**Hand-over note: small motor contactor for a panel builder**

The customer builds control cabinets for pumps, fans and conveyors. He needs a miniature three-pole AC contactor with one normally open signal contact. We expect to make 300,000 a year.

- **Motors:** up to 5.5 kW at 400 V, 12 A in AC-3; 20 A continuous thermal current. Feeders have 25 A fuses and at most 1 kA of prospective fault current.
- **Control:** 36 V AC, 50 or 60 Hz. It must close at 85% voltage with a hot coil. His transformers allow 40 VA for closing and 6 VA for holding.
- **Room:** at most 50 mm wide, 65 mm high and 65 mm deep; at most 200 g.
- **Mounting:** clips on an IEC 60715 rail, 35 x 7.5 mm, and comes off with a screwdriver. Some panels use M4 screws on 35 x 50 mm instead.
- **Wiring:** screw terminals worked from the front, each for two copper wires of 0.75 to 2.5 mm² or one of 4 mm². A 4 mm² wire must stand a 60 N pull. Loosened screws must not fall into the cabinet.
- **Safety:** IEC 60947-4-1, 690 V insulation, which asks 5.5 mm clearance and 10 mm creepage between poles. A 12 mm test finger must reach nothing live from the front.
- **Duty:** 500,000 closings in a dry, slightly dusty cabinet at up to 55 °C.
- **Front:** the fitter must see whether it is closed, be able to try the movement by hand, and have a removable label.
- **Cost:** factory cost below 4 euros.

We mould, stamp, wind, weld and assemble in house and have our own toolroom. Outside we can buy turned, die-cast and sintered parts, springs, fasteners, rubber, plating, electronics and printed labels.

The designer's answer:

**What the brief asks of the movement**

Four circuits must close together: three motor poles and one signal contact. The magnet has three separate jobs: start the movement against the return spring, push on when the contacts touch, and hold without buzzing. The second job is critical at 85% voltage with a hot coil. The case must carry wire pull and screwdriver loads without moving the contacts.

**Laying the magnet on its side**

Terminals, contacts and carrier take 28 mm of depth. A magnet that closes front to back needs two 18 mm cores and 3 mm of stroke, 39 mm in all. With 5.2 mm for floor and rail recess, that makes 28 + 39 + 5.2 = 72 mm, over the 65 mm limit. I lay the magnet sideways behind the contacts, so its 39 mm fits between side walls 42.6 mm apart and the case is 57 mm deep. On an upright panel the movement is horizontal, so gravity neither closes nor opens it.

**Five bays in the width**

Four contact circuits and the coil need five terminals in each row. A 10 mm pitch gives easier wiring but makes 4 x 10 + 10.2 = 50.2 mm, over the limit. I take 8.7 mm. M3 screws then leave room for solid wires of 4 mm² on their right and 2.5 mm² on their left, with the bay's right wall thinned beside the screw.

**Two breaks in each pole**

A single break needs a flexible braid and a longer stroke for the same total gap. I use a sprung bridge across two fixed contacts instead. Each break opens 2 mm, so a pole has 4 mm in series. The short arcs cool on the silver tips and chamber walls and end at a current zero. The upstream fuse clears faults, so I leave out arc plates.

The signal contact uses the same pieces as a motor pole. That saves a second set of tools and serves the cost aim.

The stroke is 3 mm: 2 mm to touch and 1 mm of overtravel for contact force and wear. A contact spring of 1.18 N/mm, preloaded by 1 mm, gives 1.2 N a bridge at touch and 2.35 N at full overtravel. Play and flexing may leave about 0.65 mm, an estimate still to be measured.

**Current path and terminals**

Fixed contacts are 1 mm brass, with 4 mm wide legs: 12 A / 4 mm² = 3 A/mm², and 5 A/mm² at the 20 A continuous current. The bridges are CuCr1Zr with the same section at the waist. Only the 3 mm tips are silver-nickel, brazed on, which keeps silver cost down.

Each seat has a drawn, tapped collar, so it needs no nut: 2.1 mm of thread, or 4.2 turns. A barbed anchor holds the seat in its slot. A 60 N wire pull bears on about 4 x 5 mm of anchor, 3 MPa on the plastic. The bought screws carry captive clamp plates. After ten turns the head meets the end of the cover's well, just as the thread runs out.

**An AC magnet that stays quiet**

A rectifier and DC coil would hold quietly, but add electronics to a 4 euro product. I choose an AC magnet with copper shading rings. They delay part of the flux, so that the pull does not reach zero twice a cycle. To hold quietly, the least pull must also exceed the closed springs' 0.33 x 8.5 + 4 x 2.35 = 12.2 N, which has still to be worked out.

The cores are 0.5 mm electrical steel with a 10 x 10 mm centre leg. With 1,200 turns, flux density is 36 / (4.44 x 50 x 1,200 x 0.0001) = 1.35 T. A 14 mm stack would lower it, but adds about 30 g of steel to a 173 g product and passes the 200 g limit.

The return spring, at 0.33 N/mm, gives 1.8 N open. At touch the springs total 0.33 x 7.5 + 4 x 1.18 = 7.2 N. I estimate 11 N of magnet pull there at 85% voltage, hot, at 50 Hz, but only 8.9 N at 60 Hz. A 0.15 mm gap at the centre leg keeps residual magnetism from holding the armature. A rubber cushion behind the fixed core takes the closing blow.

**Carrying the pull to the contacts**

The carrier has a finger standing in a slot of the armature, with its crown on the magnet's axis. At an estimated 25 N closing peak, the 3 x 3.8 mm section sees 25 x 5.3 = 133 N mm, or about 28 MPa with its rounded corners. Carrier, carrier cover and bobbin are glass-filled PBT.

The carrier's floor separates contacts from magnet, and its partitions separate the poles. Three ears on the carrier cover are shear-welded along the partitions to shut the path over their edges. A tab on the carrier shows by its place in the front window whether the contacts are open or closed, and can be pushed to try the movement.

**Case, rail and front**

Base and housing are glass-filled PA6, joined by four tongues about 8 mm long. Their 0.5 mm barbs ask about 1.5 x 1 x 0.5 / 8² = 1.2% strain. The base has a fixed rail hook above and a sprung latch below. Four M4 openings, two of them slotted, serve panel fixing.

The front cover is unfilled PA6, as is the snap-in label. Cover and housing also have openings and catches for add-on blocks.

**Tools for 300,000 a year**

This volume pays for moulds with slides and for progressive dies. Mouldings get even walls and 0.5° of draft on most deep faces. Strip parts get open bends and webs near one thickness. Laminations are stamped, stacked and riveted, and their poles ground last. The bobbin's flanges stay open to the winder. We buy the terminal screws and rivets as standard parts, and have the springs, contact tips and cushion made outside.

**Order of assembly**

1. Rivet the cores, stake the rings, grind the poles and stick on the cushion.
2. Press the coil terminals into the bobbin, wind, tape and solder it, then insert both cores.
3. Braze the tips. Load bridges and springs into the carrier, weld its cover and add the return spring.
4. Press the fixed contacts into the housing, then lay in carrier and magnet with the open side up.
5. Fit latch and springs to the base, and snap base and housing together.
6. Run in the screws, then fit cover and label. Test pull-in, drop-out, contact resistance and insulation.

**Check against the brief**

- **Room:** met. 45.2 mm wide over the side catches, 58 mm high and 57.1 mm deep over the label, against 50 x 65 x 65 mm. With the latch drawn the height is 60.1 mm.
- **Mass:** met, 173 g against 200 g.
- **Motor rating, 20 A heating and fuse protection:** to be tested.
- **Closing at 85% voltage:** to be tested. The 60 Hz case is the thin one, an estimated 8.9 N against 7.2 N. Friction must still be added, and the winding or springs changed if it takes up the difference.
- **Coil power:** to be tested; estimates are 33 VA closing and 5 VA holding.
- **Mounting:** met. The recess is 35.3 mm for the 35 mm rail, the latch frees at about 13 N, and the M4 pattern is 35 x 50 mm.
- **Wire sizes:** not yet met for every stranded 4 mm² wire. The room beside the screw is about 2.6 mm on the right and 2.3 mm on the left, tight for the thickest stranded wires. A stranded 4 mm² conductor may measure 2.7 mm (IEC 60228), so the pitch must first grow into the 4.8 mm of spare width.
- **Captive screws:** met by the cover's wells, whose 5.5 mm ends stop the 6 mm heads.
- **60 N wire pull:** to be tested.
- **Clearance and creepage:** to be tested. The shortest creepage path is an estimated 10.3 mm against 10 mm, and it depends on unbroken ear welds. The narrow pitch causes this, and it stays open: creepage and the 5.5 mm clearance must be worked out at the worst tolerances, and ears or pitch enlarged if either falls short.
- **Test finger:** met at the front openings. All are narrower than the finger, and a backed-out screw head still lies 5 mm deep. The wire entries, 5.8 mm deep between the fins, are to be tested.
- **500,000 closings, dust and 55 °C:** to be tested. The case is unsealed and arc gas leaves through its seams.
- **Indicator, hand trial and label:** met. The tab shifts 3 mm on closing. It lies 0.2 mm below the face, so a small screwdriver pushes it best, with about 12 N at full travel.
- **Cost:** not costed; parts and labour must be summed against 4 euros before release. The AC magnet, small silver tips, tapped seats and shared contact parts serve it.

design.py (build123d, millimetres) builds the pieces and their assembly, and ends with product, the parts list, where each made piece names the folder of its shop programs. Its other words: bodies: what moves as one, the first standing still; joins: how the copies of a body hold; joints: a tree, each at 0 in the pose drawn; after: joints that move first; holds_by: the pair that keeps a setting, or hand, or load; stops: copies that meet at the end of a range; loops: pins that close a linkage; followers: pushed along until they touch; springs: their two ends; order: each copy with the way it comes from, and how far; show: about six seconds of the product at work; stands: false if it is held, hung or bolted down; mounted: what a wall, door or bench holds; set: formed after fitting; in_place: wound, tied or threaded where it sits; yearly: how many are made in a year; spec: the ratings, loads, sizes and flows of such a product; tools: tool points with their payload; harnesses: wires and cables with their ends, holds and runs, cut to length. Part 1 of 2:

FILE: design.py
"""Miniature three-pole AC contactor, 12 A, with one NO auxiliary contact and a 36 V coil."""
from math import cos, radians, sin, tan

from build123d import *

# Sizes count from the middle of the front face: x to the right, y back to the rail, z up. A pair is (from, to).

# Case; its left side and underside mirror the right side and top
WIDTH, HEIGHT, DEPTH = 45, 58, 57
WALL, DRAFT, PLAY = 1.2, 0.5, 0.2
HALF = WIDTH / 2
INNER, OUT = HALF - WALL, HALF + 1
PITCH = 8.7
POLES = [PITCH * i for i in (-2, -1, 0, 1)]
COIL_BAY = 2 * PITCH
BAYS = POLES + [COIL_BAY]
FINS = [x + PITCH / 2 for x in POLES]
SCREW_Z, COIL_SCREW_Z = 16.7, 17.5
SEAM = 31
SNAPS, SNAP_W, SNAP_Y = (-PITCH, PITCH), 3.7, (25.1, 27.2)
SNAP_TONGUE, SNAP_BARB, SNAP_CATCH = 6.5, 0.5, SNAP_Y[1] - 0.1
LAP_X, LAP_END = 13.7, 35  # at top and bottom the seam steps back over the snap tongues

# Base; its back fits the IEC 60715 top-hat rail 35 x 7.5, or M4 screws on 35 x 50
FLANGE_Y, RAIL_Y, RAIL_Z, RAIL_SLOT, HOOK_Z = 50, 53, 35.3 / 2, 1.15, 16.2
FLOOR_Y = RAIL_Y - WALL
FIX_X, FIX_Z, FIX_D, FIX_SLOT, SMALL_HOLE = 35 / 2, 50 / 2, 4.2, 5.2, 2.9
RAMP_X, RAMP_Y, RAMP_Z = 14.4, 33.6, 20.7
LINK_HOLE, LINK_AT, LINK_DEPTH = 2.2, (55.1, 20.5), 4
NOTCH_X, NOTCH_TOP, NOTCH_LOW, LEAD_IN = (HALF - 3, OUT), 19.2, -18.3, 1.7
CORED_X, CORED_Z = (2.5, 13.4), 19.5
BED_Z, POST_Z, KEY_T = (8, 9.2), (3.7, 5.3), 1.5

# Rail latch
LATCH_Y, LATCH_W, LATCH_BAR, LATCH_TRAVEL = (RAIL_Y + 0.15, DEPTH - PLAY), 14.4, -20, 2.3
LATCH_SHOULDER, LATCH_NOSE = -17, -15.8
WING_X, WING_Y, WING_END = (7, 8.8), 54.9, -26
PULL_W, PULL_T, PULL_END, TOOTH_Y, TOOTH_Z, EYE_W = 6.8, 0.9, -28.8, RAIL_Y - 0.7, -27.4, 4.2
LATCH_SPRINGS, LATCH_SPRING_Y, LATCH_SEAT, LATCH_PIN = (-5.2, 5.2), 55, WALL - HEIGHT / 2, 2

# Contact housing
DECK = (14, 15.2)
FIN_T, FIN_Z, FIN_END = 1.2, 26, 23.2
RIM_Z, RIM_END, LIP_Y, LIP_Z = 23.3, 26.9, 13.4, (21.1, 22.1)
ROOF_Z, ROOF_END, ROOF_BEAD = (22.6, 23.8), 20.4, 0.7
LUG_Y, LUG_Z, PAD_Z, PAD_Y = 0.65, 12.7, (9.7, 12.5), (2.1, 6.5)
HOOK_SOCKET = ((-20.9, -13), (5.1, 8.4))
RIB_Y, FENCE_Z = 6, (7.9, 9.1)
CHAMBER_Z, WELL_W, WELL_END, SOCKET_END = 13.45, 4.2, 20.3, 16.9
STOP_X, STOP_W, SPRING_SEAT_X, LINER_X = 20.6, 6.4, -21.6, 20.6

# Front cover and marker tag
COVER_T, COVER_Z = 1, 23.5
TUBE_D, TUBE_END, BORE, COIL_BORE = 7.3, 5.8, 5.6, 5.9
SKIRT_END, BRACE = 7.6, ((15, INNER), (6.2, 7.2), (COVER_T, 4))
TONGUE = [(16.6, 10.4, 21.1), (10, 16.5, 21.45)]  # height, end and inner face of its two steps
BARB_X, BARB_Y, BARB_Z, BARB_ROOT = 20.85, 12.4, (3.2, 4.6), 8.4
WINDOW_X, WINDOW_H, WINDOW_END, FUNNEL_X, FUNNEL_Y = (1.9, 12.3), 6.1, 3.6, 1.4, 3
TAG_X, TAG_H, TAG_BACK, PRY_H = (-20.3, -3.1), 8, 0.9, 6
TAG_CATCH, TAG_CREST, TAG_LEG, TAG_BARB = 6, 6.3, 3, 0.5
OPENINGS = [(-17.5, 7.5, 3.5, 3.4), (-0.2, 7.3, 3.6, 2.8), (PITCH, 7.6, 3.6, 3.6),  # x, z, width, height
            (-PITCH, -8.4, 2.4, 3.2), (-1.4, -7.9, 3.4, 2.3), (8.5, -8.4, 2.4, 3.2),
            *[(18.9, s * 11.4, 2, 2.5) for s in (1, -1)], *[(19.1, s * 5.2, 3.8, 2) for s in (1, -1)]]

# Contacts; x counts from the pole's middle
STROKE, GAP, LIFT = 3, 2, 1.3
STRIP, BEND_R = 1, 0.8
SEAT_Y, SEAT_W, SEAT_END = DECK[0] - STRIP, 7.2, 19.5
LEG_W, LEG_END, RELIEF_X = 4, 22.7, -1.4
TIP_D, TIP_T, TIP_Y, TIP_Z = 3, 0.7, 20.2, 11.2
LEG_X, LEG_Z = (PLAY - SEAT_W / 2, PLAY - SEAT_W / 2 + STRIP), (TIP_Z - LEG_W / 2, TIP_Z + LEG_W / 2)
ANCHOR_Z, ANCHOR_END, TAIL_Z, TAIL_END, COIL_SEAT_Z = 21, 20, 13.1, 31.8, (14.6, 20)
TIGHT, BITE, BITE_L, LEG_BARBS, ANCHOR_BARBS = 0.04, 0.2, 1, [15.8], [16.3, 18.3]
BRIDGE_X = LEG_X[1] + 2 * TIP_T + GAP
BRIDGE_L, BRIDGE_W, WAIST_L, WAIST_W, PIP_D, PIP_H = 25.8, 5.4, 7.8, 4, 2, 0.4

# Screw clamps to IEC 60947-1 for two wires from 0.75 mm2: to 4 mm2 right of the screw and to 2.5 mm2 left of it
THREAD, THREAD_PITCH, SCREW_L, SCREW_TURNS, COLLAR_H = 3, 0.5, 6, 10, 1.1
HEAD_D, HEAD_H, HEAD_R, NECK_D, NECK_L, CLAMP_HOLE = 6, 2, 1.7, 2.4, 0.9, 2.65
CHANNEL, CHANNEL_Z = 2.65, 12.5
CLAMP_W, CLAMP_T, CLAMP_FLAT, CLAMP_R, CLAMP_SLOPE = 7.2, 0.7, 4.8, 1.1, 15
CLAMP_WING = (CLAMP_W - CLAMP_FLAT) / 2 - radians(CLAMP_SLOPE) * (CLAMP_R + CLAMP_T / 2)
CLAMP_Y = SEAT_Y - CLAMP_T - CLAMP_R * (1 - cos(radians(CLAMP_SLOPE))) - CLAMP_WING * sin(radians(CLAMP_SLOPE))

# Indicator tab, at O
TAB_X, TAB_H, TAB_Y, TAB_RIB = (7.7, 8.7), 5.4, 0.2, 2.2

# Carrier
BAR_H, BAR_Y, PLATE_Y, PLATE_END_H, TRACK_PLAY = 7.4, 16.2, (26.6, 27.85), 18, 0.15
SLOT_X, POCKET_END, POCKET_H = (BRIDGE_X - 0.05, BRIDGE_X + STRIP + LIFT + 0.05), 6.7, 3.5
BAR_X = (POLES[0], POLES[-1] + POCKET_END + WALL)
RETURN_Y = 25.1
BARRIER_X, PARTITION_H, EAR_END = (-0.3, 0.65), 15, 17
FINGER_X, FINGER_H, FINGER_END, FINGER_ROOT, FINGER_R = (15.4, 18.4), 3.8, 43.5, (4, 7), 1.3
CROWN_X, CROWN_L, CROWN_H = 18.6, 5, 3.2
STEM_X, STEM_Y = (POCKET_END, PITCH + BRIDGE_X - 0.15), WINDOW_END + 2 * PLAY
LID_X = (BAR_X[0] + 0.5, BAR_X[1] - 0.1)

# Magnet
MAGNET_Y, STACK, E_BACK, E_LENGTH, YOKE = 40, 10, 19.5, 18, 6.5
CENTRE_LEG, OUTER_LEG, CENTRE_GAP = 10, (12.5, 18.5), 0.15  # the outer poles meet; the centre gap keeps the armature from sticking
RIVET_D, RIVET_HEAD, RIVETS = 1.6, (2.8, 0.96), [(x, z) for x in (3.2, 12.5) for z in (15.5, -15.5)]
KEYWAY_X, KEYWAY_Z = (4.4, 6.3), 17.5
RING_Z, RING_BAR, RING_RIM, RING_T, RING_X = 13.8, 1.2, 1.8, 1.5, E_LENGTH - 1.8
RING_EYE = (STACK + 0.5, OUTER_LEG[1] + 0.1 - RING_Z - RING_BAR)
RING_SIZE = (RING_EYE[0] + 2 * RING_RIM, RING_BAR + RING_EYE[1] + RING_RIM)
BEAD_T, BEAD_Z = 0.6, (RING_Z, RING_Z + RING_BAR + 0.4)
CUSHION, SQUEEZE = (1.5, 8, 6), 0.25
BOBBIN_X, BOBBIN_Z, SHELF_Y = (YOKE - E_BACK, 9.6), 12, (28, 29.2)
COIL_X, FORMER, BUILD, TAPE = (BOBBIN_X[0] + WALL, BOBBIN_X[1] - WALL), (STACK + 2 * WALL, CENTRE_LEG + 2 * WALL), 4.8, 0.3
TURNS, COIL_WIRE, COIL_AMPS = 1200, 0.236, 0.14
ARM_W, ARM_Z, ARM_LIP_Z = 6.8, (11.4, 22.4), (20.1, 21.1)
ARM_CORE_W, ARM_CORE_Z, ARM_GROOVE_Z = 4.5, (14.8, 21.1), (ARM_Z[0] - 0.3, TAIL_Z + STRIP / 2 + PLAY)
LEAD_Y, LEAD_Z, LEAD_SLOT, SOLDER_Y = 32.6, 7, (5, 13), 30.8

# Springs: wire, outside diameter, active coils, free length, fitted length
CONTACT_SPRING = (0.35, 3, 6, 5.7, POCKET_END - BRIDGE_X - STRIP)
RETURN_SPRING = (0.3, 3.2, 10, 17.5, 12)
LATCH_SPRING = (0.4, 3, 8, 9.6, LATCH_BAR - LATCH_SEAT)
RETURN_X = (SPRING_SEAT_X, SPRING_SEAT_X + RETURN_SPRING[-1])

CUT = Mode.SUBTRACT


def about(size, middle=0):
    return middle - size / 2, middle + size / 2


def flip(pair):
    return -pair[1], -pair[0]


def sides(axis, mirror):
    return (1, -1) if axis in mirror else (1,)


def lean(length):
    return length * tan(radians(DRAFT))


def block(x, z, y, at=(0,), mirror="", mode=Mode.ADD, draft=DRAFT, radius=0):
    """A drafted block or pocket over x and z, from its root y[0] to its tip y[1]; repeated at each x of `at` and mirrored in x or z."""
    way = 1 if y[1] > y[0] else -1
    with BuildSketch(Plane((0, y[0], 0), x_dir=(1, 0, 0), z_dir=(0, way, 0))) as root:
        with Locations([(a + i * sum(x) / 2, -way * k * sum(z) / 2) for a in at for i in sides("x", mirror) for k in sides("z", mirror)]):
            Rectangle(x[1] - x[0], z[1] - z[0])
        if radius:
            fillet(root.vertices(), radius)
    extrude(root.sketch, abs(y[1] - y[0]), taper=draft, mode=mode)


def side_profile(points, x, at=(0,), mirror="", mode=Mode.ADD):
    """An outline of corners (y, z) or (y, z, radius), extruded over x; repeated and mirrored like a block."""
    starts = [a + min(i * x[0], i * x[1]) for a in at for i in sides("x", mirror)]
    for k in sides("z", mirror):
        with BuildSketch(*[Plane.YZ.offset(start) for start in starts]) as outline:
            Polygon(*[(p[0], k * p[1]) for p in points], align=None)
            for y, z, radius in (p for p in points if len(p) == 3):
                fillet(outline.vertices().sort_by_distance((y, k * z))[0], radius)
        extrude(outline.sketch, x[1] - x[0], dir=(1, 0, 0), mode=mode)


def top_profile(points, z, mode=Mode.ADD):
    """An outline of (x, y) points, extruded over z."""
    with BuildSketch(Plane.XY.offset(z[0])) as outline:
        Polygon(*points, align=None)
    extrude(outline.sketch, z[1] - z[0], dir=(0, 0, 1), mode=mode)


def facing(y):
    """The plane at depth y, as seen from the front."""
    return Plane.XZ.offset(-y)


def on_flange(z):
    return FLANGE_Y + lean(z - RAMP_Z), z


def terminal_pockets(at, screw_z, leg_z):
    """Behind the screw seats of both rows: a well for collar and screw, a slot for the barbed anchor, and room for its bend."""
    block(about(WELL_W), about(WELL_W, screw_z), (DECK[0], WELL_END), at, "z", CUT, radius=WALL)
    block(about(LEG_W - TIGHT + lean(WELL_END - DECK[0])), about(STRIP + 0.1, leg_z), (DECK[0], WELL_END), at, "z", CUT)
    block(about(LEG_W + 2 * BITE + 0.1), about(abs(leg_z - screw_z) + STRIP + PLAY, (leg_z + screw_z) / 2), (SEAT_Y, DECK[0] + BEND_R), at, "z", CUT)


def make_base():
    top = HEIGHT / 2
    with BuildPart() as base:
        with BuildSketch(Plane.ZX.offset(SEAM)):
            RectangleRounded(HEIGHT + 2 * lean(FLANGE_Y - SEAM), WIDTH, 1)
        extrude(amount=DEPTH - SEAM, taper=DRAFT)
        upper = [(SEAM, HALF - 0.1), on_flange(HALF - 0.3), (*on_flange(top + 0.1), 0.8), (DEPTH, top + 0.1)]
        side_profile(upper + [(y, -z, *r) for y, z, *r in reversed(upper)], about(2 * OUT), mode=Mode.INTERSECT)
        # Magnet room, and the ramps that clear the heads of the fixing screws
        block(about(2 * INNER), about(2 * INNER - PLAY), (SEAM, FLOOR_Y), mode=CUT, radius=WALL / 2)
        side_profile([(SEAM, INNER), (SEAM, INNER - 0.5), (FLOOR_Y, RAMP_Z - 1.5), (FLOOR_Y, INNER)], (RAMP_X - WALL, INNER), mirror="xz")
        side_profile([(RAMP_Y - 1, HALF), on_flange(RAMP_Z), on_flange(HALF)], (RAMP_X, INNER), mirror="xz", mode=CUT)
        # Ribs that carry the stacks, locate bobbin and housing, and stop the armature
        bed = (FLOOR_Y, MAGNET_Y + STACK / 2 + 1.5 * PLAY)
        block(about(2 * INNER + 1), (BOBBIN_Z + 0.1, BOBBIN_Z + 1.4), bed, mirror="z")
        block((BOBBIN_X[1] - PLAY, INNER + 0.5), BED_Z, bed, mirror="z")
        block((-INNER - 0.5, BOBBIN_X[0]), BED_Z, bed, mirror="z")
        for x in ((E_BACK - 0.05, INNER + 0.5), (-INNER - 0.5, -E_BACK - 0.4)):
            block(x, POST_Z, (FLOOR_Y, SEAM), mirror="z")
        block((INNER - 1.1, INNER - 0.05), about(WALL, sum(POST_Z) / 2), (SEAM, SHELF_Y[1] + 0.1), mirror="xz")
        # A ramp squeezes the cushion, which holds the fixed core against two keys
        pad, ramp_end = SQUEEZE - CUSHION[0] - E_BACK, MAGNET_Y - CUSHION[1] / 2
        top_profile([(-INNER - 0.1, SEAM), (pad - lean(MAGNET_Y - ramp_end), ramp_end), (pad + lean(FLOOR_Y - MAGNET_Y), FLOOR_Y),
                     (-INNER - 0.1, FLOOR_Y)], about(sum(POST_Z)))
        key = KEYWAY_X[0] - E_BACK - lean(FLOOR_Y - MAGNET_Y - STACK / 2)
        block((key, key + KEY_T), (KEYWAY_Z + 0.1, RAMP_Z), (FLOOR_Y, LAP_END), mirror="z")
        top_profile([(key, LAP_END), (key + 0.6, LAP_END), (key, LAP_END + 2)], about(2 * OUTER_LEG[1] + 1), CUT)
        # Snap tongues for the housing, free to bend from the end of its lap
        block(about(2 * LAP_X + PLAY), (OUTER_LEG[1], OUT), (SEAM, LAP_END), mirror="z", mode=CUT)
        block((SNAPS[1] - SNAP_TONGUE / 2 - PLAY, RAMP_X - 0.6), (INNER - 1.3, INNER + 0.3), (FLOOR_Y, LAP_END), mirror="xz")
        block(about(SNAP_TONGUE), (INNER - 1.05, INNER - 0.05), (LAP_END, SNAP_Y[0] + 0.1), SNAPS, "z")
        side_profile([(SNAP_Y[0] + 0.1, INNER - 0.2), (SNAP_CATCH - 0.4, INNER + SNAP_BARB), (SNAP_CATCH, INNER + SNAP_BARB),
                      (SNAP_CATCH, INNER - 0.2)], about(SNAP_W - 0.4), SNAPS, "z")
        # Rail recess with the fixed hook above and a lead-in below
        slot = RAIL_Y + RAIL_SLOT
        side_profile([(RAIL_Y, RAIL_Z), (slot, RAIL_Z), (slot, HOOK_Z + 0.4), (slot + 0.4, HOOK_Z), (DEPTH, HOOK_Z + 0.1),
                      (DEPTH, -RAIL_Z - 1.1), (DEPTH - LEAD_IN, -RAIL_Z), (RAIL_Y, -RAIL_Z)], about(2 * OUT), mode=CUT)
        top_profile([(-OUT, RAIL_Y), (OUT, RAIL_Y), (OUT, slot + 2 * lean(OUT)), (0, slot), (-OUT, slot + 2 * lean(OUT))], (HOOK_Z, RAIL_Z), CUT)
        side_profile([(RAIL_Y, HOOK_Z), (RAIL_Y, NOTCH_TOP, 0.6), (slot + 0.2, NOTCH_TOP, 0.8), (slot + 0.7, HOOK_Z)], NOTCH_X, mirror="x", mode=CUT)
        side_profile([(RAIL_Y, -RAIL_Z), (RAIL_Y, NOTCH_LOW), (slot, NOTCH_LOW), (DEPTH - LEAD_IN, -RAIL_Z)], NOTCH_X, mirror="x", mode=CUT)
        # The flanges are cored from behind
        cored, outer = (DEPTH, RAIL_Y), CORED_X[1] + WALL
        block(CORED_X, (HALF, top - WALL), (DEPTH, FLANGE_Y + WALL), mirror="x", mode=CUT)
        block(CORED_X, (CORED_Z, top - WALL), cored, mirror="x", mode=CUT)
        block(about(2 * CORED_X[1]), (CORED_Z, HALF - PLAY), cored, mode=CUT)
        block((WING_X[1] + 1.5, CORED_X[1]), (WALL - top, -CORED_Z), cored, mirror="x", mode=CUT)
        block((outer, INNER - PLAY), (HALF - PLAY, top - 1), cored, mirror="xz", mode=CUT)
        block((outer, HALF - LINK_DEPTH - 1), (CORED_Z, FIX_Z), cored, mirror="xz", mode=CUT)
        # Fixing holes, and end holes for the pins that link a reversing pair
        with BuildSketch(facing(DEPTH)):
            with Locations((-FIX_X, FIX_Z), (FIX_X, -FIX_Z)):
                Circle(FIX_D / 2)
            with Locations((FIX_X, FIX_Z), (-FIX_X, -FIX_Z)):
                SlotOverall(FIX_SLOT, FIX_D, rotation=90)
            with Locations([(x, FIX_Z) for x in POLES[1:]]):
                Circle(SMALL_HOLE / 2)
        extrude(amount=DEPTH - FLANGE_Y, mode=CUT)
        with Locations([(x, LINK_AT[0], s * LINK_AT[1]) for x in about(WIDTH) for s in (1, -1)]):
            Cylinder(LINK_HOLE / 2, 2 * LINK_DEPTH, rotation=(0, 90, 0), mode=CUT)
        # Guide of the rail latch, and the notch for a screwdriver
        block(about(LATCH_W + 2 * PLAY), (LATCH_SEAT, -HOOK_Z), (DEPTH, RAIL_Y), mode=CUT)
        block(about(PULL_W + 2 * PLAY), (-top - 1, TOOTH_Z), (DEPTH, FLANGE_Y), mode=CUT)
        block(about(EYE_W), (-top, -HALF - 1), (RAIL_Y, FLANGE_Y), mode=CUT)
        with BuildSketch(Plane.XY.offset(-top)):
            with Locations([(s * sum(WING_X) / 2, (RAIL_Y + WING_Y + PLAY / 2) / 2) for s in (1, -1)]):
                Rectangle(WING_X[1] - WING_X[0] + 3 * PLAY, WING_Y - RAIL_Y + 1.5 * PLAY)
        extrude(amount=top - RAIL_Z, taper=DRAFT, mode=CUT)
    return base.part


def make_rail_latch():
    front, back = LATCH_Y
    with BuildPart() as latch:
        # Ramped nose that springs behind the rail's lip, a shoulder that presses on the lip's edge, and wings that run in the base
        catch = RAIL_Y + RAIL_SLOT
        side_profile([(front, LATCH_BAR), (front, LATCH_SHOULDER), (catch, LATCH_SHOULDER), (catch, LATCH_NOSE), (catch + 0.5, LATCH_NOSE),
                      (back, -RAIL_Z), (back, LATCH_BAR)], about(LATCH_W))
        block(about(LATCH_W), (LATCH_BAR, 0), LATCH_Y, mode=Mode.INTERSECT)
        block(WING_X, (WING_END, -RAIL_Z), (front, WING_Y), mirror="x")
        # Pull tongue with an eye for a screwdriver; its tooth springs in under the flange
        block(about(PULL_W), (PULL_END, LATCH_BAR + 1), (front, front + PULL_T))
        block(about(EYE_W), about(1.6, TOOTH_Z + 1.4), (front, front + PULL_T), mode=CUT)
        side_profile([(front, TOOTH_Z), (TOOTH_Y, TOOTH_Z), (TOOTH_Y, TOOTH_Z - 0.3), (front, PULL_END)], about(PULL_W))
        # Pins that guide the springs and end the travel
        with Locations([(x, LATCH_SPRING_Y, LATCH_BAR + 1) for x in LATCH_SPRINGS]):
            Cylinder(LATCH_PIN / 2, LATCH_SPRING[-1] - LATCH_TRAVEL + 1, align=(Align.CENTER, Align.CENTER, Align.MAX))
    return latch.part


def make_housing():
    parting = DECK[1]
    with BuildPart() as housing:
        # Fins and side walls
        for end in (LUG_Y, FIN_END):
            block(about(FIN_T), about(2 * FIN_Z), (parting, end), FINS)
            block((INNER - 0.15, HALF), about(2 * FIN_Z), (parting, end), mirror="x")
        fillet(housing.edges().filter_by(Axis.X).group_by(Axis.Y)[0], 1)
        side_profile([(parting, FIN_Z + 1), (parting, FIN_Z + 0.1), (ROOF_END + 0.3, FIN_Z, 2), (FIN_END + 0.1, FIN_Z - 1.7, 1.5),
                      (FIN_END + 0.1, HALF), (SEAM, HALF), (SEAM, FIN_Z + 1)], about(2 * OUT), mirror="z", mode=CUT)
        block(about(2 * COIL_BAY), about(2 * COVER_Z + PLAY), (0, COVER_T), mode=CUT)
        block(about(2 * OUT), (LUG_Z, COVER_Z + PLAY / 2), (0, COVER_T), mirror="z", mode=CUT)
        block(about(2 * COIL_BAY), about(2 * FENCE_Z[0] + 1), (0, TAG_CREST + 1.4), mode=CUT)
        block(about(2 * INNER + 1), FENCE_Z, (DECK[0], RIB_Y), mirror="z")
        # Socket behind the left opening for an add-on block's hook
        (left, right), (low, high) = HOOK_SOCKET
        block((left, right), (low, low + 1), (DECK[0], COVER_T + 0.1))
        block((left, left + WALL), (low, high), (DECK[0], COVER_T + 0.1))
        block((-INNER, left + 0.5), (low, high), (DECK[0], TONGUE[0][1] + 0.1))
        # Shell, and the deck with a lip at each wire entry
        block(about(WIDTH), about(WIDTH), (parting, SEAM))
        block(about(2 * INNER), about(2 * INNER), (SEAM, parting), mode=CUT)
        side_profile([(DECK[0], 0), (DECK[0], LIP_Z[0]), (LIP_Y, LIP_Z[0]), (LIP_Y, LIP_Z[1]), (parting - 0.3, HALF), (parting, HALF), (parting, 0)],
                     about(2 * INNER + 1), mirror="z")
        # Creepage rims behind the poles, and windows for the base's snaps
        block(about(PITCH - 0.7), (HALF - 0.5, RIM_Z), (parting, parting + 1), POLES, "z")
        block((2.7, PITCH / 2 - 0.35), (HALF - 0.5, RIM_Z), (parting, RIM_END), POLES, "xz")
        block(about(SNAP_W), (INNER - 1, OUT), SNAP_Y, SNAPS, "z", CUT, draft=0)
        # Laps over the base's snap tongues
        block(about(2 * LAP_X), (INNER, HALF - lean(SEAM - parting)), (SEAM, LAP_END), mirror="z")
        # The right wall of each bay is thinned, so that the thickest wire passes the screw
        wall, side = (PITCH - FIN_T) / 2, THREAD / 2 + CHANNEL
        for low, depths in ((CHANNEL_Z, (0, SEAT_Y)), (ROOF_Z[1], (0, parting, RIM_END))):
            with BuildSketch(Plane.XY.offset(low), Plane.XY.offset(-FIN_Z)):
                with Locations([(x, 0) for x in BAYS]):
                    Polygon(*[(side - lean(abs(y - parting)), y) for y in depths], (0, depths[-1]), (0, 0), align=None)
            extrude(amount=FIN_Z - low, mode=CUT)
        # Arc chambers, with sockets and backing ribs for the fixed contacts
        chambers = (-INNER - 0.5, FINS[-1] + FIN_T / 2)
        block(chambers, (CHAMBER_Z - 0.65, CHAMBER_Z + 0.5), (parting, SOCKET_END), mirror="z")
        for x, at in ((about(WELL_W + 2 * WALL), POLES), ((-PITCH / 2, -WELL_W / 2), POLES[:1])):
            block(x, (CHAMBER_Z + 0.5, INNER + 0.5), (parting, WELL_END + 1), at, "z")
        block(chambers, (CHAMBER_Z, CHAMBER_Z + WALL), (parting, SHELF_Y[0]), mirror="z")
        block(about(FIN_T), (BAR_H / 2 + 0.1, CHAMBER_Z + 0.5), (parting, PLATE_Y[0] - TRACK_PLAY), FINS, "z")
        block((-PITCH / 2, -0.8), (LEG_Z[0] - 1.1, CHAMBER_Z + 0.5), (parting, SOCKET_END), POLES, "z")
        block((-PITCH / 2, LEG_X[0]), (LEG_Z[0], CHAMBER_Z + 0.5), (SOCKET_END, LEG_END), POLES, "z")
        terminal_pockets(POLES, SCREW_Z, ANCHOR_Z)
        socket = (DECK[0], SOCKET_END)
        block(LEG_X, about(LEG_W - TIGHT, TIP_Z), socket, POLES, "z", CUT, draft=0)
        block((LEG_X[1] - 0.5, LEG_X[1] + TIP_T + 0.1), about(TIP_D + PLAY, TIP_Z), socket, POLES, "z", CUT)
        block((LEG_X[1] - 0.5, LEG_X[1] + BEND_R + 0.1), about(LEG_W + PLAY, TIP_Z), (DECK[0], DECK[0] + BEND_R), POLES, "z", CUT)
        block((STEM_X[0] - STROKE - 0.5, STEM_X[1] + 0.3), about(TAB_H + 0.5), (RIB_Y - 1, parting), mode=CUT)
        # Stop for the carrier on the right, seat of the return spring on the left
        block((STOP_X - 0.1, INNER + 0.5), about(STOP_W), (parting, PLATE_Y[1]))
        block((SPRING_SEAT_X - lean(SEAM - RETURN_Y), 1 - INNER), about(RETURN_SPRING[1] + 0.4), (SEAM, RETURN_Y - RETURN_SPRING[1] / 2 - 0.1), mode=CUT)
        # Openings for the bobbin's arms, each under a roof
        block(about(ARM_W + 0.55, COIL_BAY), (ARM_Z[0] - 0.4, OUT), (SEAM, LIP_Y), mirror="z", mode=CUT)
        block(about(PITCH, COIL_BAY), ROOF_Z, (parting, ROOF_END), mirror="z")
        block(about(2 * ROOF_BEAD, COIL_BAY - wall), about(2 * ROOF_BEAD, ROOF_Z[1]), (parting, ROOF_END), mirror="z", radius=0.6)
        # Recesses for the cover's tongues. A liner shuts each off from the arc chambers; the barbs catch in it in front of the deck
        for end in (TONGUE[0][1] + 0.1, TONGUE[1][1] + WALL):
            block((LINER_X, INNER + 0.5), about(2 * FENCE_Z[0] + 2 * PLAY), (parting, end), mirror="x")
        for height, end, inside in TONGUE:
            block((inside - 0.15, OUT), about(height + 0.3), (0, end + 0.1), mirror="x", mode=CUT)
        block((LINER_X - 0.1, HALF), (BARB_Z[0] - PLAY, BARB_Z[1] + PLAY), (BARB_Y - 0.1, DECK[0]), mirror="xz", mode=CUT, draft=0)
        # Catches for an add-on block
        for s in (1, -1):
            for z in (PAD_Z, flip(PAD_Z)):
                top_profile([(s * (HALF - 0.5), PAD_Y[0]), (s * (HALF + 0.1), PAD_Y[0]), (s * HALF, PAD_Y[1]), (s * (HALF - 0.5), PAD_Y[1])], z)
    return housing.part


def make_cover():
    wells = [(x, s * SCREW_Z, BORE) for x in POLES for s in (1, -1)] + [(COIL_BAY, s * COIL_SCREW_Z, COIL_BORE) for s in (1, -1)]
    with BuildPart() as cover:
        with BuildSketch(facing(COVER_T)):
            RectangleRounded(WIDTH, 2 * COVER_Z, 0.5)
        extrude(amount=COVER_T)
        block((INNER - 0.15, OUT), (TONGUE[0][0] / 2, LUG_Z + 0.1), (COVER_T, LUG_Y), mirror="xz", mode=CUT, draft=0)
        # Finger guards over the wire entries
        block(about(TUBE_D + 0.1), (COVER_Z - 2, COVER_Z), (COVER_T, SKIRT_END), BAYS, "z")
        block(about(2), (COVER_Z - 1.9, COVER_Z - 1), (SKIRT_END, SKIRT_END + 0.6), BAYS, "z")
        side_profile([(COVER_T, COVER_Z), (SKIRT_END + 1, COVER_Z - 1.2), (SKIRT_END + 1, COVER_Z)], about(2 * OUT), mirror="z", mode=CUT)
        # Side tongues, whose barbs catch in the housing's liners
        for height, end, inside in TONGUE:
            block((inside, HALF), about(height), (COVER_T, end), mirror="x")
        for s in (1, -1):
            for z in (BARB_Z, flip(BARB_Z)):
                root = s * (TONGUE[1][2] + PLAY)
                top_profile([(root, BARB_Y), (s * BARB_X, BARB_Y), (s * BARB_X, BARB_Y + 0.2), (root, DECK[0])], z)
        block((BARB_X - 0.1, INNER), about(1.6, sum(BARB_Z) / 2), (COVER_T, BARB_ROOT), mirror="xz")
        block(*BRACE, mirror="z")
        # Indicator window
        block((WINDOW_X[0] - 0.2, WINDOW_X[1] + 0.2), about(WINDOW_H + 2), (COVER_T, WINDOW_END))
        left, right = WINDOW_X[0] + FUNNEL_X, WINDOW_X[1] - FUNNEL_X
        top_profile([(WINDOW_X[0], 0), (left, FUNNEL_Y), (left, WINDOW_END), (right, WINDOW_END), (right, FUNNEL_Y), (WINDOW_X[1], 0)], about(WINDOW_H), CUT)
        # Recess for the tag, with a notch to pry it out and slots for its legs
        block((-INNER, TAG_X[1] + 2.2), about(TAG_H + 2), (COVER_T, 2 * COVER_T))
        for x in ((-INNER, TAG_X[0]), (TAG_X[1], TAG_X[1] + 1.1)):
            block(x, about(TAG_LEG + 1), (2 * COVER_T, TAG_CATCH))
        block((TAG_X[0] - 0.1, TAG_X[1] + 0.1), about(TAG_H + PLAY), (0, TAG_BACK), mode=CUT)
        block((TAG_X[1], TAG_X[1] + WALL), about(PRY_H), (0, TAG_BACK), mode=CUT)
        for x in ((TAG_X[0] - 0.1, TAG_X[0] + 1.4), (TAG_X[1] - 1.4, TAG_X[1] + 0.1)):
            block(x, about(TAG_LEG + 0.4), (TAG_CATCH, 0), mode=CUT)
        # Screwdriver wells; the end of each catches its screw's head as the thread runs out of the seat
        block(about(5, COIL_BAY), (COIL_SCREW_Z, COVER_Z - 1.5), (COVER_T, TUBE_END), mirror="z")
        for x, z, bore in wells:
            with Locations(Plane((x, 0, z), z_dir=(0, 1, 0))):
                Cone(TUBE_D / 2 + lean(TUBE_END), TUBE_D / 2, TUBE_END, align=None)
                Cone(bore / 2, BORE / 2 - lean(TUBE_END), TUBE_END, align=None, mode=CUT)
        for x, z, width, height in OPENINGS:
            block(about(width, x), about(height, z), (0, COVER_T), mode=CUT, draft=0)
    return cover.part


def make_marker_tag():
    with BuildPart() as tag:
        block(TAG_X, about(TAG_H), (TAG_BACK, TAG_BACK - COVER_T))
        fillet(tag.faces().sort_by(Axis.Y)[0].edges(), 0.2)
        for x, s in zip(TAG_X, (1, -1)):  # snap legs, with barbs sloped both ways so that it pries out
            top_profile([(x, 0.5), (x, TAG_CATCH - 0.05), (x - s * TAG_BARB, TAG_CREST), (x - s * TAG_BARB, TAG_CREST + 0.2),
                         (x + s * 0.1, TAG_CREST + 1.1), (x + s * 0.65, TAG_CREST + 1.1), (x + s * 0.75, 0.5)], about(TAG_LEG))
    return tag.part


def make_carrier():
    plate, back = PLATE_Y
    with BuildPart() as carrier:
        # Floor plate, bar and flash barriers; between the contacts' sockets these run on to the cover as partitions
        block((BAR_X[0], FINS[-1] + 0.4), about(2 * CHAMBER_Z - 0.3), (plate, back))
        block((0, STOP_X), about(PLATE_END_H), (plate, back))
        block(BAR_X, about(BAR_H), (plate, BAR_Y))
        block(BARRIER_X, about(2 * LEG_Z[0] - 1), (plate, SOCKET_END + 0.8), POLES[1:])
        block((BARRIER_X[0], SLOT_X[0] + lean(plate - BAR_Y)), about(PARTITION_H), (plate, BAR_Y), POLES[1:])
        # A window for each bridge and a pocket for its spring
        block(SLOT_X, about(BAR_H + 1), (BAR_Y, TIP_Y + WAIST_W / 2 + PLAY), POLES, mode=CUT)
        block((BRIDGE_X + STRIP, POCKET_END + 0.05), about(POCKET_H), (BAR_Y, TIP_Y + POCKET_H / 2), POLES, mode=CUT)
        # Bore that guides the return spring, and coring
        radius, depth = RETURN_SPRING[1] / 2 + 0.15, RETURN_X[1] - BAR_X[0]
        with Locations(Plane((RETURN_X[1], RETURN_Y, 0), z_dir=(-1, 0, 0))):
            Cone(radius, radius + lean(depth), depth, align=None, mode=CUT)
        block((RETURN_X[1] + WALL, BAR_X[1] - 2.5), about(BAR_H - 3), (back, RETURN_Y - radius), mode=CUT)
        # Braced, tapered finger that stands in the armature's slot; its crown takes the pull on the magnet's axis
        root = MAGNET_Y - STACK / 2 - 0.3
        block((BAR_X[1] - 0.5, FINGER_X[1] + 1), (FINGER_H / 2 - WALL, FINGER_H / 2), (plate, LEG_END), mirror="z")
        for y, size in ((back, FINGER_ROOT), (root, (FINGER_X[1] - FINGER_X[0], FINGER_H))):
            with BuildSketch(Plane((sum(FINGER_X) / 2, y, 0), x_dir=(1, 0, 0), z_dir=(0, 1, 0))) as section:
                Rectangle(*size)
                fillet(section.vertices().group_by(Axis.X)[0], FINGER_R)
        loft()
        fillet(carrier.edges(Select.LAST).group_by(Axis.Y)[0], 0.4)
        extrude(section.sketch, FINGER_END - root, taper=DRAFT)
        chamfer(carrier.faces().sort_by(Axis.Y)[-1].edges(), 0.7)
        with BuildSketch():
            with BuildLine():
                ends = [(FINGER_X[1] - 0.1, y) for y in about(CROWN_L, MAGNET_Y)]
                ThreePointArc(ends[0], (CROWN_X, MAGNET_Y), ends[1])
                Line(ends)
            make_face()
        extrude(amount=CROWN_H / 2, both=True)
        # Indicator tab
        block((STEM_X[0] + 0.1, STEM_X[1]), about(TAB_H), (BAR_Y, STEM_Y))
        block(TAB_X, about(TAB_H - 0.25), (STEM_Y, TAB_Y))
        chamfer(carrier.edges().filter_by(Axis.X).group_by(Axis.Y)[0], 0.9)
        top_profile([(TAB_X[0] + 0.5, STEM_Y), (TAB_X[0] + 0.5, 0.7), (STEM_X[1] - 0.2, 1.5), (STEM_X[1] - 0.15, STEM_Y)], about(TAB_RIB))
    return carrier.part


def make_carrier_cover():
    with BuildPart() as lid:
        y = (BAR_Y, DECK[1] + PLAY)
        block(LID_X, about(BAR_H - PLAY), y)
        block((STEM_X[0], STEM_X[1] + 0.1), about(TAB_H + PLAY), y[::-1], mode=CUT)
        # Pads guide the bridges' front edges. Cored plugs shut the springs' pockets, and are the shear joints of the ultrasonic weld
        block((SLOT_X[0] + 0.1, SLOT_X[1] - 0.1), about(BAR_H - 2 * PLAY), (BAR_Y, TIP_Y - WAIST_W / 2 - PLAY), POLES)
        block((SLOT_X[1] - 0.5, POCKET_END - 0.1), about(POCKET_H), (BAR_Y, TIP_Y - WAIST_W / 2 - PLAY), POLES)
        block((SLOT_X[1] + 0.1, POCKET_END - 0.2), about(POCKET_H - 1), (BAR_Y, TIP_Y - CONTACT_SPRING[1] / 2 - PLAY), POLES)
        # Ears, shear-welded along each partition, shut the creepage path between the poles; as welded, without their 0.2 of melt stock
        for end in (y[1], EAR_END):
            block(SLOT_X, about(PARTITION_H), (BAR_Y, end), POLES[1:])
        block((SLOT_X[0] + 1, POCKET_END - 1), about(POCKET_H / 2), (y[1], BAR_Y + 1), POLES, mode=CUT)
    return lid.part


def angle_section(plane, heel, seat_end, leg_end):
    """The section of a seat whose leg is bent back at `heel`; the plane's second axis is y."""
    with BuildSketch(plane) as section:
        Polygon((heel, SEAT_Y), (seat_end, SEAT_Y), (seat_end, DECK[0]), (heel + STRIP, DECK[0]), (heel + STRIP, leg_end), (heel, leg_end), align=None)
        for corner, radius in (((heel + STRIP, DECK[0]), BEND_R), ((heel, SEAT_Y), BEND_R + STRIP)):
            fillet(section.vertices().sort_by_distance(corner)[0], radius)
    return section.sketch


def barb_edge(crests):
    """Points (distance from a leg's middle, y) of the barbs that bite into the walls of its slot."""
    return [p for y in crests for p in ((LEG_W / 2, y), (LEG_W / 2 + BITE, y), (LEG_W / 2, y + BITE_L))]


def barbs(plane, crests):
    """Barbs on both edges of the leg that lies about the plane; the plane's second axis is y."""
    with BuildSketch(plane) as teeth:
        for y in crests:
            Polygon(*barb_edge([y]), align=None)
        mirror(about=Plane.YZ)
    extrude(teeth.sketch, STRIP / 2, both=True)


def anchor_and_thread(z, leg_z, end):
    """The barbed leg that holds a seat down, and the extruded, tapped collar for its screw."""
    s = 1 if leg_z < z else -1
    plane = Plane((0, 0, leg_z), x_dir=(0, 0, s), z_dir=(-s, 0, 0))
    leg = extrude(angle_section(plane, -STRIP / 2, abs(z - leg_z), end), LEG_W / 2, both=True)
    fillet(leg.edges().filter_by(Axis.Z).group_by(Axis.Y)[-1], 0.5)
    barbs(Plane.XY.offset(leg_z), ANCHOR_BARBS)
    for diameter, mode in ((THREAD + STRIP, Mode.ADD), (THREAD, CUT)):
        with BuildSketch(Plane((0, SEAT_Y, z), z_dir=(0, 1, 0))) as collar:
            Circle(diameter / 2)
        extrude(collar.sketch, STRIP + COLLAR_H, mode=mode)


def make_line_contact():
    with BuildPart() as contact:
        extrude(angle_section(Plane.XY.offset(LEG_Z[0]), LEG_X[0], 0, LEG_END), LEG_W)
        fillet(contact.edges().filter_by(Axis.X).group_by(Axis.Y)[-1], 0.5)
        barbs(Plane((sum(LEG_X) / 2, 0, TIP_Z), x_dir=(0, 0, -1), z_dir=(1, 0, 0)), LEG_BARBS)
        with BuildSketch(facing(DECK[0])) as seat:
            Polygon((RELIEF_X, LEG_Z[0]), (SEAT_W / 2, LEG_Z[0]), (SEAT_W / 2, SEAT_END), (-SEAT_W / 2, SEAT_END),
                    (-SEAT_W / 2, LEG_Z[1] + STRIP), (RELIEF_X, LEG_Z[1] + STRIP), align=None)
            fillet([v for v in seat.vertices() if abs(v.X) > THREAD], 0.5)
        extrude(amount=STRIP)
        anchor_and_thread(SCREW_Z, ANCHOR_Z, ANCHOR_END)
    return contact.part


def make_load_contact():
    return mirror(make_line_contact(), Plane.XY)


def make_coil_terminal():
    with BuildPart() as terminal:
        # The seat's tab lies in a notch of the bobbin's lip; its anchor runs on as the solder tail
        with BuildSketch(facing(DECK[0])):
            with Locations((0, COIL_SEAT_Z[0])):
                for width, end in ((ARM_W, COIL_SEAT_Z[1]), (LEG_W, ARM_LIP_Z[1])):
                    RectangleRounded(width, end - COIL_SEAT_Z[0], 0.5, align=(Align.CENTER, Align.MIN))
        extrude(amount=STRIP)
        anchor_and_thread(COIL_SCREW_Z, TAIL_Z, TAIL_END)
    return terminal.part


def make_bridge():
    with BuildPart() as bridge:
        with BuildSketch(Plane.YZ):
            RectangleRounded(BRIDGE_W, BRIDGE_L, 1)
            with Locations([(y, 0) for y in about(WAIST_W + 2)]):
                RectangleRounded(2, WAIST_L, 0.2, mode=CUT)
        extrude(amount=STRIP)
        # Half-sheared pip that centres the spring
        for x, mode in ((STRIP, Mode.ADD), (0, CUT)):
            with BuildSketch(Plane.YZ.offset(x)):
                Circle(PIP_D / 2)
            extrude(amount=PIP_H, mode=mode)
    return bridge.part


def make_contact_tip():
    with BuildPart() as tip:
        Cylinder(TIP_D / 2, TIP_T, align=None)
        fillet(tip.edges().sort_by(Axis.Z)[-1], 0.2)
    return tip.part


def make_clamp_plate():
    """The square washer of the SEMS screw. Its hole is smaller than the thread, which is rolled with the washer on the neck."""
    with BuildPart() as clamp:
        with BuildSketch():
            with BuildLine():
                # The screw's head bears on the flat, right over the wires; the eaves keep them in
                bend = JernArc((CLAMP_FLAT / 2, CLAMP_T / 2), (1, 0), CLAMP_R + CLAMP_T / 2, CLAMP_SLOPE)
                PolarLine(bend @ 1, CLAMP_WING, CLAMP_SLOPE)
                mirror(about=Plane.YZ)
                Line([(x, CLAMP_T / 2) for x in about(CLAMP_FLAT)])
            trace(line_width=CLAMP_T)
        extrude(amount=CLAMP_W / 2, both=True)
        fillet([e for e in clamp.edges() if abs(e.length - CLAMP_T) < 0.01 and abs(e.center().X) > THREAD], 0.5)
        with Locations(Plane.XZ):
            Hole(CLAMP_HOLE / 2)
    return clamp.part


def e_stack(centre_gap=0):
    """An E-shaped stack with its back on x = 0 and its legs toward +x."""
    with BuildSketch(Plane.XZ) as sheet:
        Rectangle(E_LENGTH, 2 * OUTER_LEG[1], align=(Align.MIN, Align.CENTER))
        fillet(sheet.vertices().group_by(Axis.X)[0], 1.5)
        with Locations((YOKE, 0)):
            Rectangle(E_LENGTH, 2 * OUTER_LEG[0], align=(Align.MIN, Align.CENTER), mode=CUT)
        Rectangle(E_LENGTH - centre_gap, CENTRE_LEG, align=(Align.MIN, Align.CENTER))
        with Locations(RIVETS):
            Circle(RIVET_D / 2 + 0.05, mode=CUT)
    extrude(sheet.sketch, STACK / 2, both=True)


def make_fixed_core():
    with BuildPart() as core:
        e_stack(CENTRE_GAP)
        # Notches for the base's keys
        block(KEYWAY_X, (KEYWAY_Z, OUTER_LEG[1]), about(STACK), mirror="z", mode=CUT, draft=0)
        # Undercut slots for the shading rings
        block((RING_X, E_LENGTH), (RING_Z - 0.1, RING_Z + RING_BAR + 0.1), about(STACK), mirror="z", mode=CUT, draft=0)
        block((RING_X, RING_X + BEAD_T), BEAD_Z, about(STACK), mirror="z", mode=CUT, draft=0)
    return core.part


def make_armature():
    with BuildPart() as armature:
        e_stack()
        block((E_BACK - CROWN_X, E_BACK - FINGER_X[0] + PLAY), about(FINGER_H + 2 * PLAY), about(STACK), mode=CUT, draft=0)
        fillet(armature.edges(Select.LAST).filter_by(Axis.Y).group_by(Axis.X)[-1], FINGER_R + PLAY)
    return armature.part


def make_shading_ring(staked=True):
    with BuildPart() as ring:
        with BuildSketch(Plane.YZ):
            with Locations((0, RING_Z + RING_SIZE[1] / 2)):
                RectangleRounded(*RING_SIZE, 0.8)
            with Locations((0, RING_Z + RING_BAR + RING_EYE[1] / 2)):
                Rectangle(*RING_EYE, mode=CUT)
        extrude(amount=RING_T)
        if staked:  # a punch grooves the bar and swells it into the slot's undercut
            block((0, BEAD_T), BEAD_Z, about(STACK), draft=0)
            block((RING_T - 0.4, RING_T), about(BEAD_T, RING_Z + RING_BAR / 2), about(STACK), mode=CUT, draft=0)
    return ring.part


def former_section(x):
    """The outside of the bobbin's tube, drafted to both sides of its middle."""
    y, z = FORMER[0] / 2, FORMER[1] / 2
    with BuildSketch(Plane.YZ.offset(x)) as section:
        with Locations((MAGNET_Y, 0)):
            Polygon((-y, lean(y) - z), (0, -z), (y, lean(y) - z), (y, z - lean(y)), (0, z), (-y, z - lean(y)), align=None)
        fillet([v for v in section.vertices() if abs(v.X - MAGNET_Y) > 1], 1)
    return section.sketch


def make_bobbin():
    front = SHELF_Y[0]
    with BuildPart() as bobbin:
        # Flanges and tube
        block(BOBBIN_X, about(2 * BOBBIN_Z), (front, FLOOR_Y))
        for y in (front, FLOOR_Y):
            block(about(COIL_X[1] - COIL_X[0] + 2 * lean(abs(y - MAGNET_Y)), sum(COIL_X) / 2), about(2 * BOBBIN_Z + 2), (y, MAGNET_Y), mode=CUT)
        extrude(former_section(COIL_X[0] - 0.5), COIL_X[1] - COIL_X[0] + 1)
        for x, way in zip(BOBBIN_X, (1, -1)):
            with BuildSketch(Plane((x, MAGNET_Y, 0), x_dir=(0, 1, 0), z_dir=(way, 0, 0))):
                Rectangle(STACK + 3 * PLAY, CENTRE_LEG + 3 * PLAY)
            extrude(amount=(BOBBIN_X[1] - BOBBIN_X[0]) / 2, taper=DRAFT, mode=CUT)
        block((COIL_X[1] - 0.1, BOBBIN_X[1]), LEAD_SLOT, about(WALL, LEAD_Y), mirror="z", mode=CUT, draft=0)
        # Shelves on which the carrier slides
        block((PLAY - INNER, COIL_X[0] - PLAY), about(2 * CHAMBER_Z + 3), SHELF_Y)
        block((COIL_X[1] + PLAY, COIL_BAY + ARM_W / 2), about(2 * CHAMBER_Z + 3), SHELF_Y)
        block((FINGER_X[0] - STROKE - 1, FINGER_X[1] + 1), about(FINGER_ROOT[1] + 1), SHELF_Y[::-1], mode=CUT)
        # Arms that carry the coil terminals
        for end in (DECK[0], SEAM):
            block(about(ARM_W, COIL_BAY), ARM_Z, (front, end), mirror="z")
        side_profile([(DECK[0], ARM_LIP_Z[0]), (SEAT_Y, ARM_LIP_Z[0]), (SEAT_Y, ARM_LIP_Z[1]), (DECK[0], ARM_Z[1] - 0.15)], about(ARM_W - 0.3, COIL_BAY), mirror="z")
        block(about(ARM_CORE_W, COIL_BAY), ARM_CORE_Z, (SEAM, WELL_END + WALL), mirror="z", mode=CUT)
        block(about(LEG_W + PLAY, COIL_BAY), (COIL_SCREW_Z, ARM_LIP_Z[1] + PLAY), (SEAT_Y, DECK[0]), mirror="z", mode=CUT)
        # Each terminal's slot opens into a groove for its tail
        terminal_pockets([COIL_BAY], COIL_SCREW_Z, TAIL_Z)
        block(about(ARM_CORE_W, COIL_BAY), ARM_GROOVE_Z, (SEAM, WELL_END), mirror="z", mode=CUT)
    return bobbin.part


def make_winding():
    with BuildPart() as winding:
        with BuildSketch(Plane.YZ.offset(COIL_X[0])):
            with Locations((MAGNET_Y, 0)):
                RectangleRounded(FORMER[0] + 2 * BUILD, FORMER[1] + 2 * BUILD, BUILD + 1)
        extrude(amount=COIL_X[1] - COIL_X[0])
        extrude(former_section(COIL_X[0]), COIL_X[1] - COIL_X[0], mode=CUT)
    return winding.part


def make_coil_tape():
    with BuildPart() as tape:
        with BuildSketch(Plane.YZ):
            for build, mode in ((BUILD + TAPE, Mode.ADD), (BUILD, CUT)):
                RectangleRounded(FORMER[0] + 2 * build, FORMER[1] + 2 * build, build + 1, mode=mode)
        extrude(amount=COIL_X[1] - COIL_X[0])
    return tape.part


def make_cushion():
    with BuildPart() as cushion:
        with BuildSketch(Plane.YZ):
            RectangleRounded(*CUSHION[1:], 1)
        extrude(amount=CUSHION[0])
    return cushion.part


def spring(wire, outer, coils, free, fitted):
    with BuildPart() as coil:
        Cylinder(outer / 2, fitted, align=None)
        Hole(outer / 2 - wire)
    return coil.part


def make_contact_spring():
    return spring(*CONTACT_SPRING)


def make_return_spring():
    return spring(*RETURN_SPRING)


def make_latch_spring():
    return spring(*LATCH_SPRING)


def make_terminal_screw():
    """SEMS screw M3 x 6; the end of its thread lifts the clamp plate."""
    with BuildPart() as screw:
        Cylinder(HEAD_D / 2, HEAD_H, align=None)
        fillet(screw.edges().sort_by(Axis.Z)[-1], HEAD_R)
        with Locations((0, 0, -SCREW_L)):
            Cylinder(NECK_D / 2, SCREW_L, align=None)
            Cylinder(THREAD / 2, SCREW_L - NECK_L, align=None)
        for plane in (Plane.XZ, Plane.YZ):
            with BuildSketch(plane):
                Polygon((-1.5, HEAD_H), (-0.4, 0.5), (0.4, 0.5), (1.5, HEAD_H), align=None)
            extrude(amount=0.35, both=True, mode=CUT)
    return screw.part


def make_rivet():
    """Solid rivet, as set on a grip of 10; its blank is 1.6 x 13."""
    rim, dome = RIVET_HEAD[0] / 2, RIVET_HEAD[1]
    radius = (rim ** 2 + dome ** 2) / (2 * dome)
    with BuildPart() as rivet:
        with BuildSketch(Plane.XZ):
            with BuildLine():
                Polyline((rim, 0), (RIVET_D / 2, 0), (RIVET_D / 2, -STACK), (rim, -STACK))
                RadiusArc((rim, -STACK), (0, -STACK - dome), radius)
                Line((0, -STACK - dome), (0, dome))
                RadiusArc((0, dome), (rim, 0), radius)
            make_face()
        revolve()
    return rivet.part


def point(x=0, y=0, z=0):
    """A place in the product, whose z counts from the edge of the lower flange."""
    return [x, y, z + HEIGHT / 2]


def place(x=0, y=0, z=0, turn=(0, 0, 0)):
    return Location(point(x, y, z), turn)


def copies(name, numbers):
    return [f"{name}-{n}" for n in numbers]

TERMINALS = [(x, s * z) for s in (1, -1) for x, z in [(x, SCREW_Z) for x in POLES] + [(COIL_BAY, COIL_SCREW_Z)]]
TO_RIGHT, TO_LEFT, TO_FRONT, OVER = (0, 90, 0), (0, -90, 0), (90, 0, 0), (0, 180, 0)

if __name__ == "__main__":
    line, load, terminal, bridge, tip = make_line_contact(), make_load_contact(), make_coil_terminal(), make_bridge(), make_contact_tip()
    clamp, screw, rivet, ring = make_clamp_plate(), make_terminal_screw(), make_rivet(), make_shading_ring()
    contact_spring, latch_spring = make_contact_spring(), make_latch_spring()
    assembly = Compound(children=[
        place() * make_base(),  # Base-1
        place() * make_housing(),  # Contact housing-1
        place() * make_cover(),  # Front cover-1
        place() * make_marker_tag(),  # Marker tag-1
        place() * make_rail_latch(),  # Rail latch-1
        *[place(x, LATCH_SPRING_Y, LATCH_SEAT) * latch_spring for x in LATCH_SPRINGS],  # Latch spring
        place() * make_bobbin(),  # Bobbin-1
        place() * make_winding(),  # Winding-1
        place(COIL_X[0], MAGNET_Y) * make_coil_tape(),  # Coil tape-1
        *[place(COIL_BAY, turn=(0, a, 0)) * terminal for a in (0, 180)],  # Coil terminal
        place(-E_BACK, MAGNET_Y) * make_fixed_core(),  # Fixed core-1
        place(E_BACK, MAGNET_Y, turn=OVER) * make_armature(),  # Armature-1
        *[place(s * (x - E_BACK), MAGNET_Y - STACK / 2, z, TO_FRONT) * rivet for s in (1, -1) for x, z in RIVETS],  # Rivet
        *[place(RING_X - E_BACK, MAGNET_Y, turn=(a, 0, 0)) * ring for a in (0, 180)],  # Shading ring
        place(-E_BACK - CUSHION[0], MAGNET_Y) * make_cushion(),  # Core cushion-1
        place() * make_carrier(),  # Carrier-1
        place() * make_carrier_cover(),  # Carrier cover-1
        place(RETURN_X[0], RETURN_Y, turn=TO_RIGHT) * make_return_spring(),  # Return spring-1
        *[place(x + BRIDGE_X, TIP_Y) * bridge for x in POLES],  # Contact bridge
        *[place(x + BRIDGE_X + STRIP, TIP_Y, turn=TO_RIGHT) * contact_spring for x in POLES],  # Contact spring
        *[place(x + BRIDGE_X, TIP_Y, z, TO_LEFT) * tip for z in (TIP_Z, -TIP_Z) for x in POLES],  # Contact tip
        *[place(x + LEG_X[1], TIP_Y, z, TO_RIGHT) * tip for z in (TIP_Z, -TIP_Z) for x in POLES],  # Contact tip
        *[place(x) * line for x in POLES],  # Line contact
        *[place(x) * load for x in POLES],  # Load contact
        *[place(x, CLAMP_Y, z) * clamp for x, z in TERMINALS],  # Clamp plate
        *[place(x, CLAMP_Y, z, TO_FRONT) * screw for x, z in TERMINALS],  # Terminal screw
    ])

FOUR, TEN = range(1, 5), range(1, 11)
FRONT, BACK, LEFT, RIGHT = [0, -1, 0], [0, 1, 0], [-1, 0, 0], [1, 0, 0]
# Each strip with the numbers of the tips that are resistance-brazed to it
TIPPED = {**{f"Contact bridge-{n}": (n, n + 4) for n in FOUR}, **{f"Line contact-{n}": (n + 8,) for n in FOUR}, **{f"Load contact-{n}": (n + 12,) for n in FOUR}}
SEMS = {"bought": "SEMS terminal screw M3x6 with captive square clamp washer", "material": "steel", "finish": "zinc steel"}
FIXED = copies("Line contact", FOUR) + copies("Load contact", FOUR)
SEATS = [*FIXED[:4], "Coil terminal-1", *FIXED[4:], "Coil terminal-2"]


def made(folder, material, finish):
    return {"folder": folder, "material": material, "finish": finish}


def put(names, way, travel):
    return {"put": names, "from": way, "travel": travel}


product = {
    "name": "Miniature three-pole AC contactor",
    "yearly": 300000,
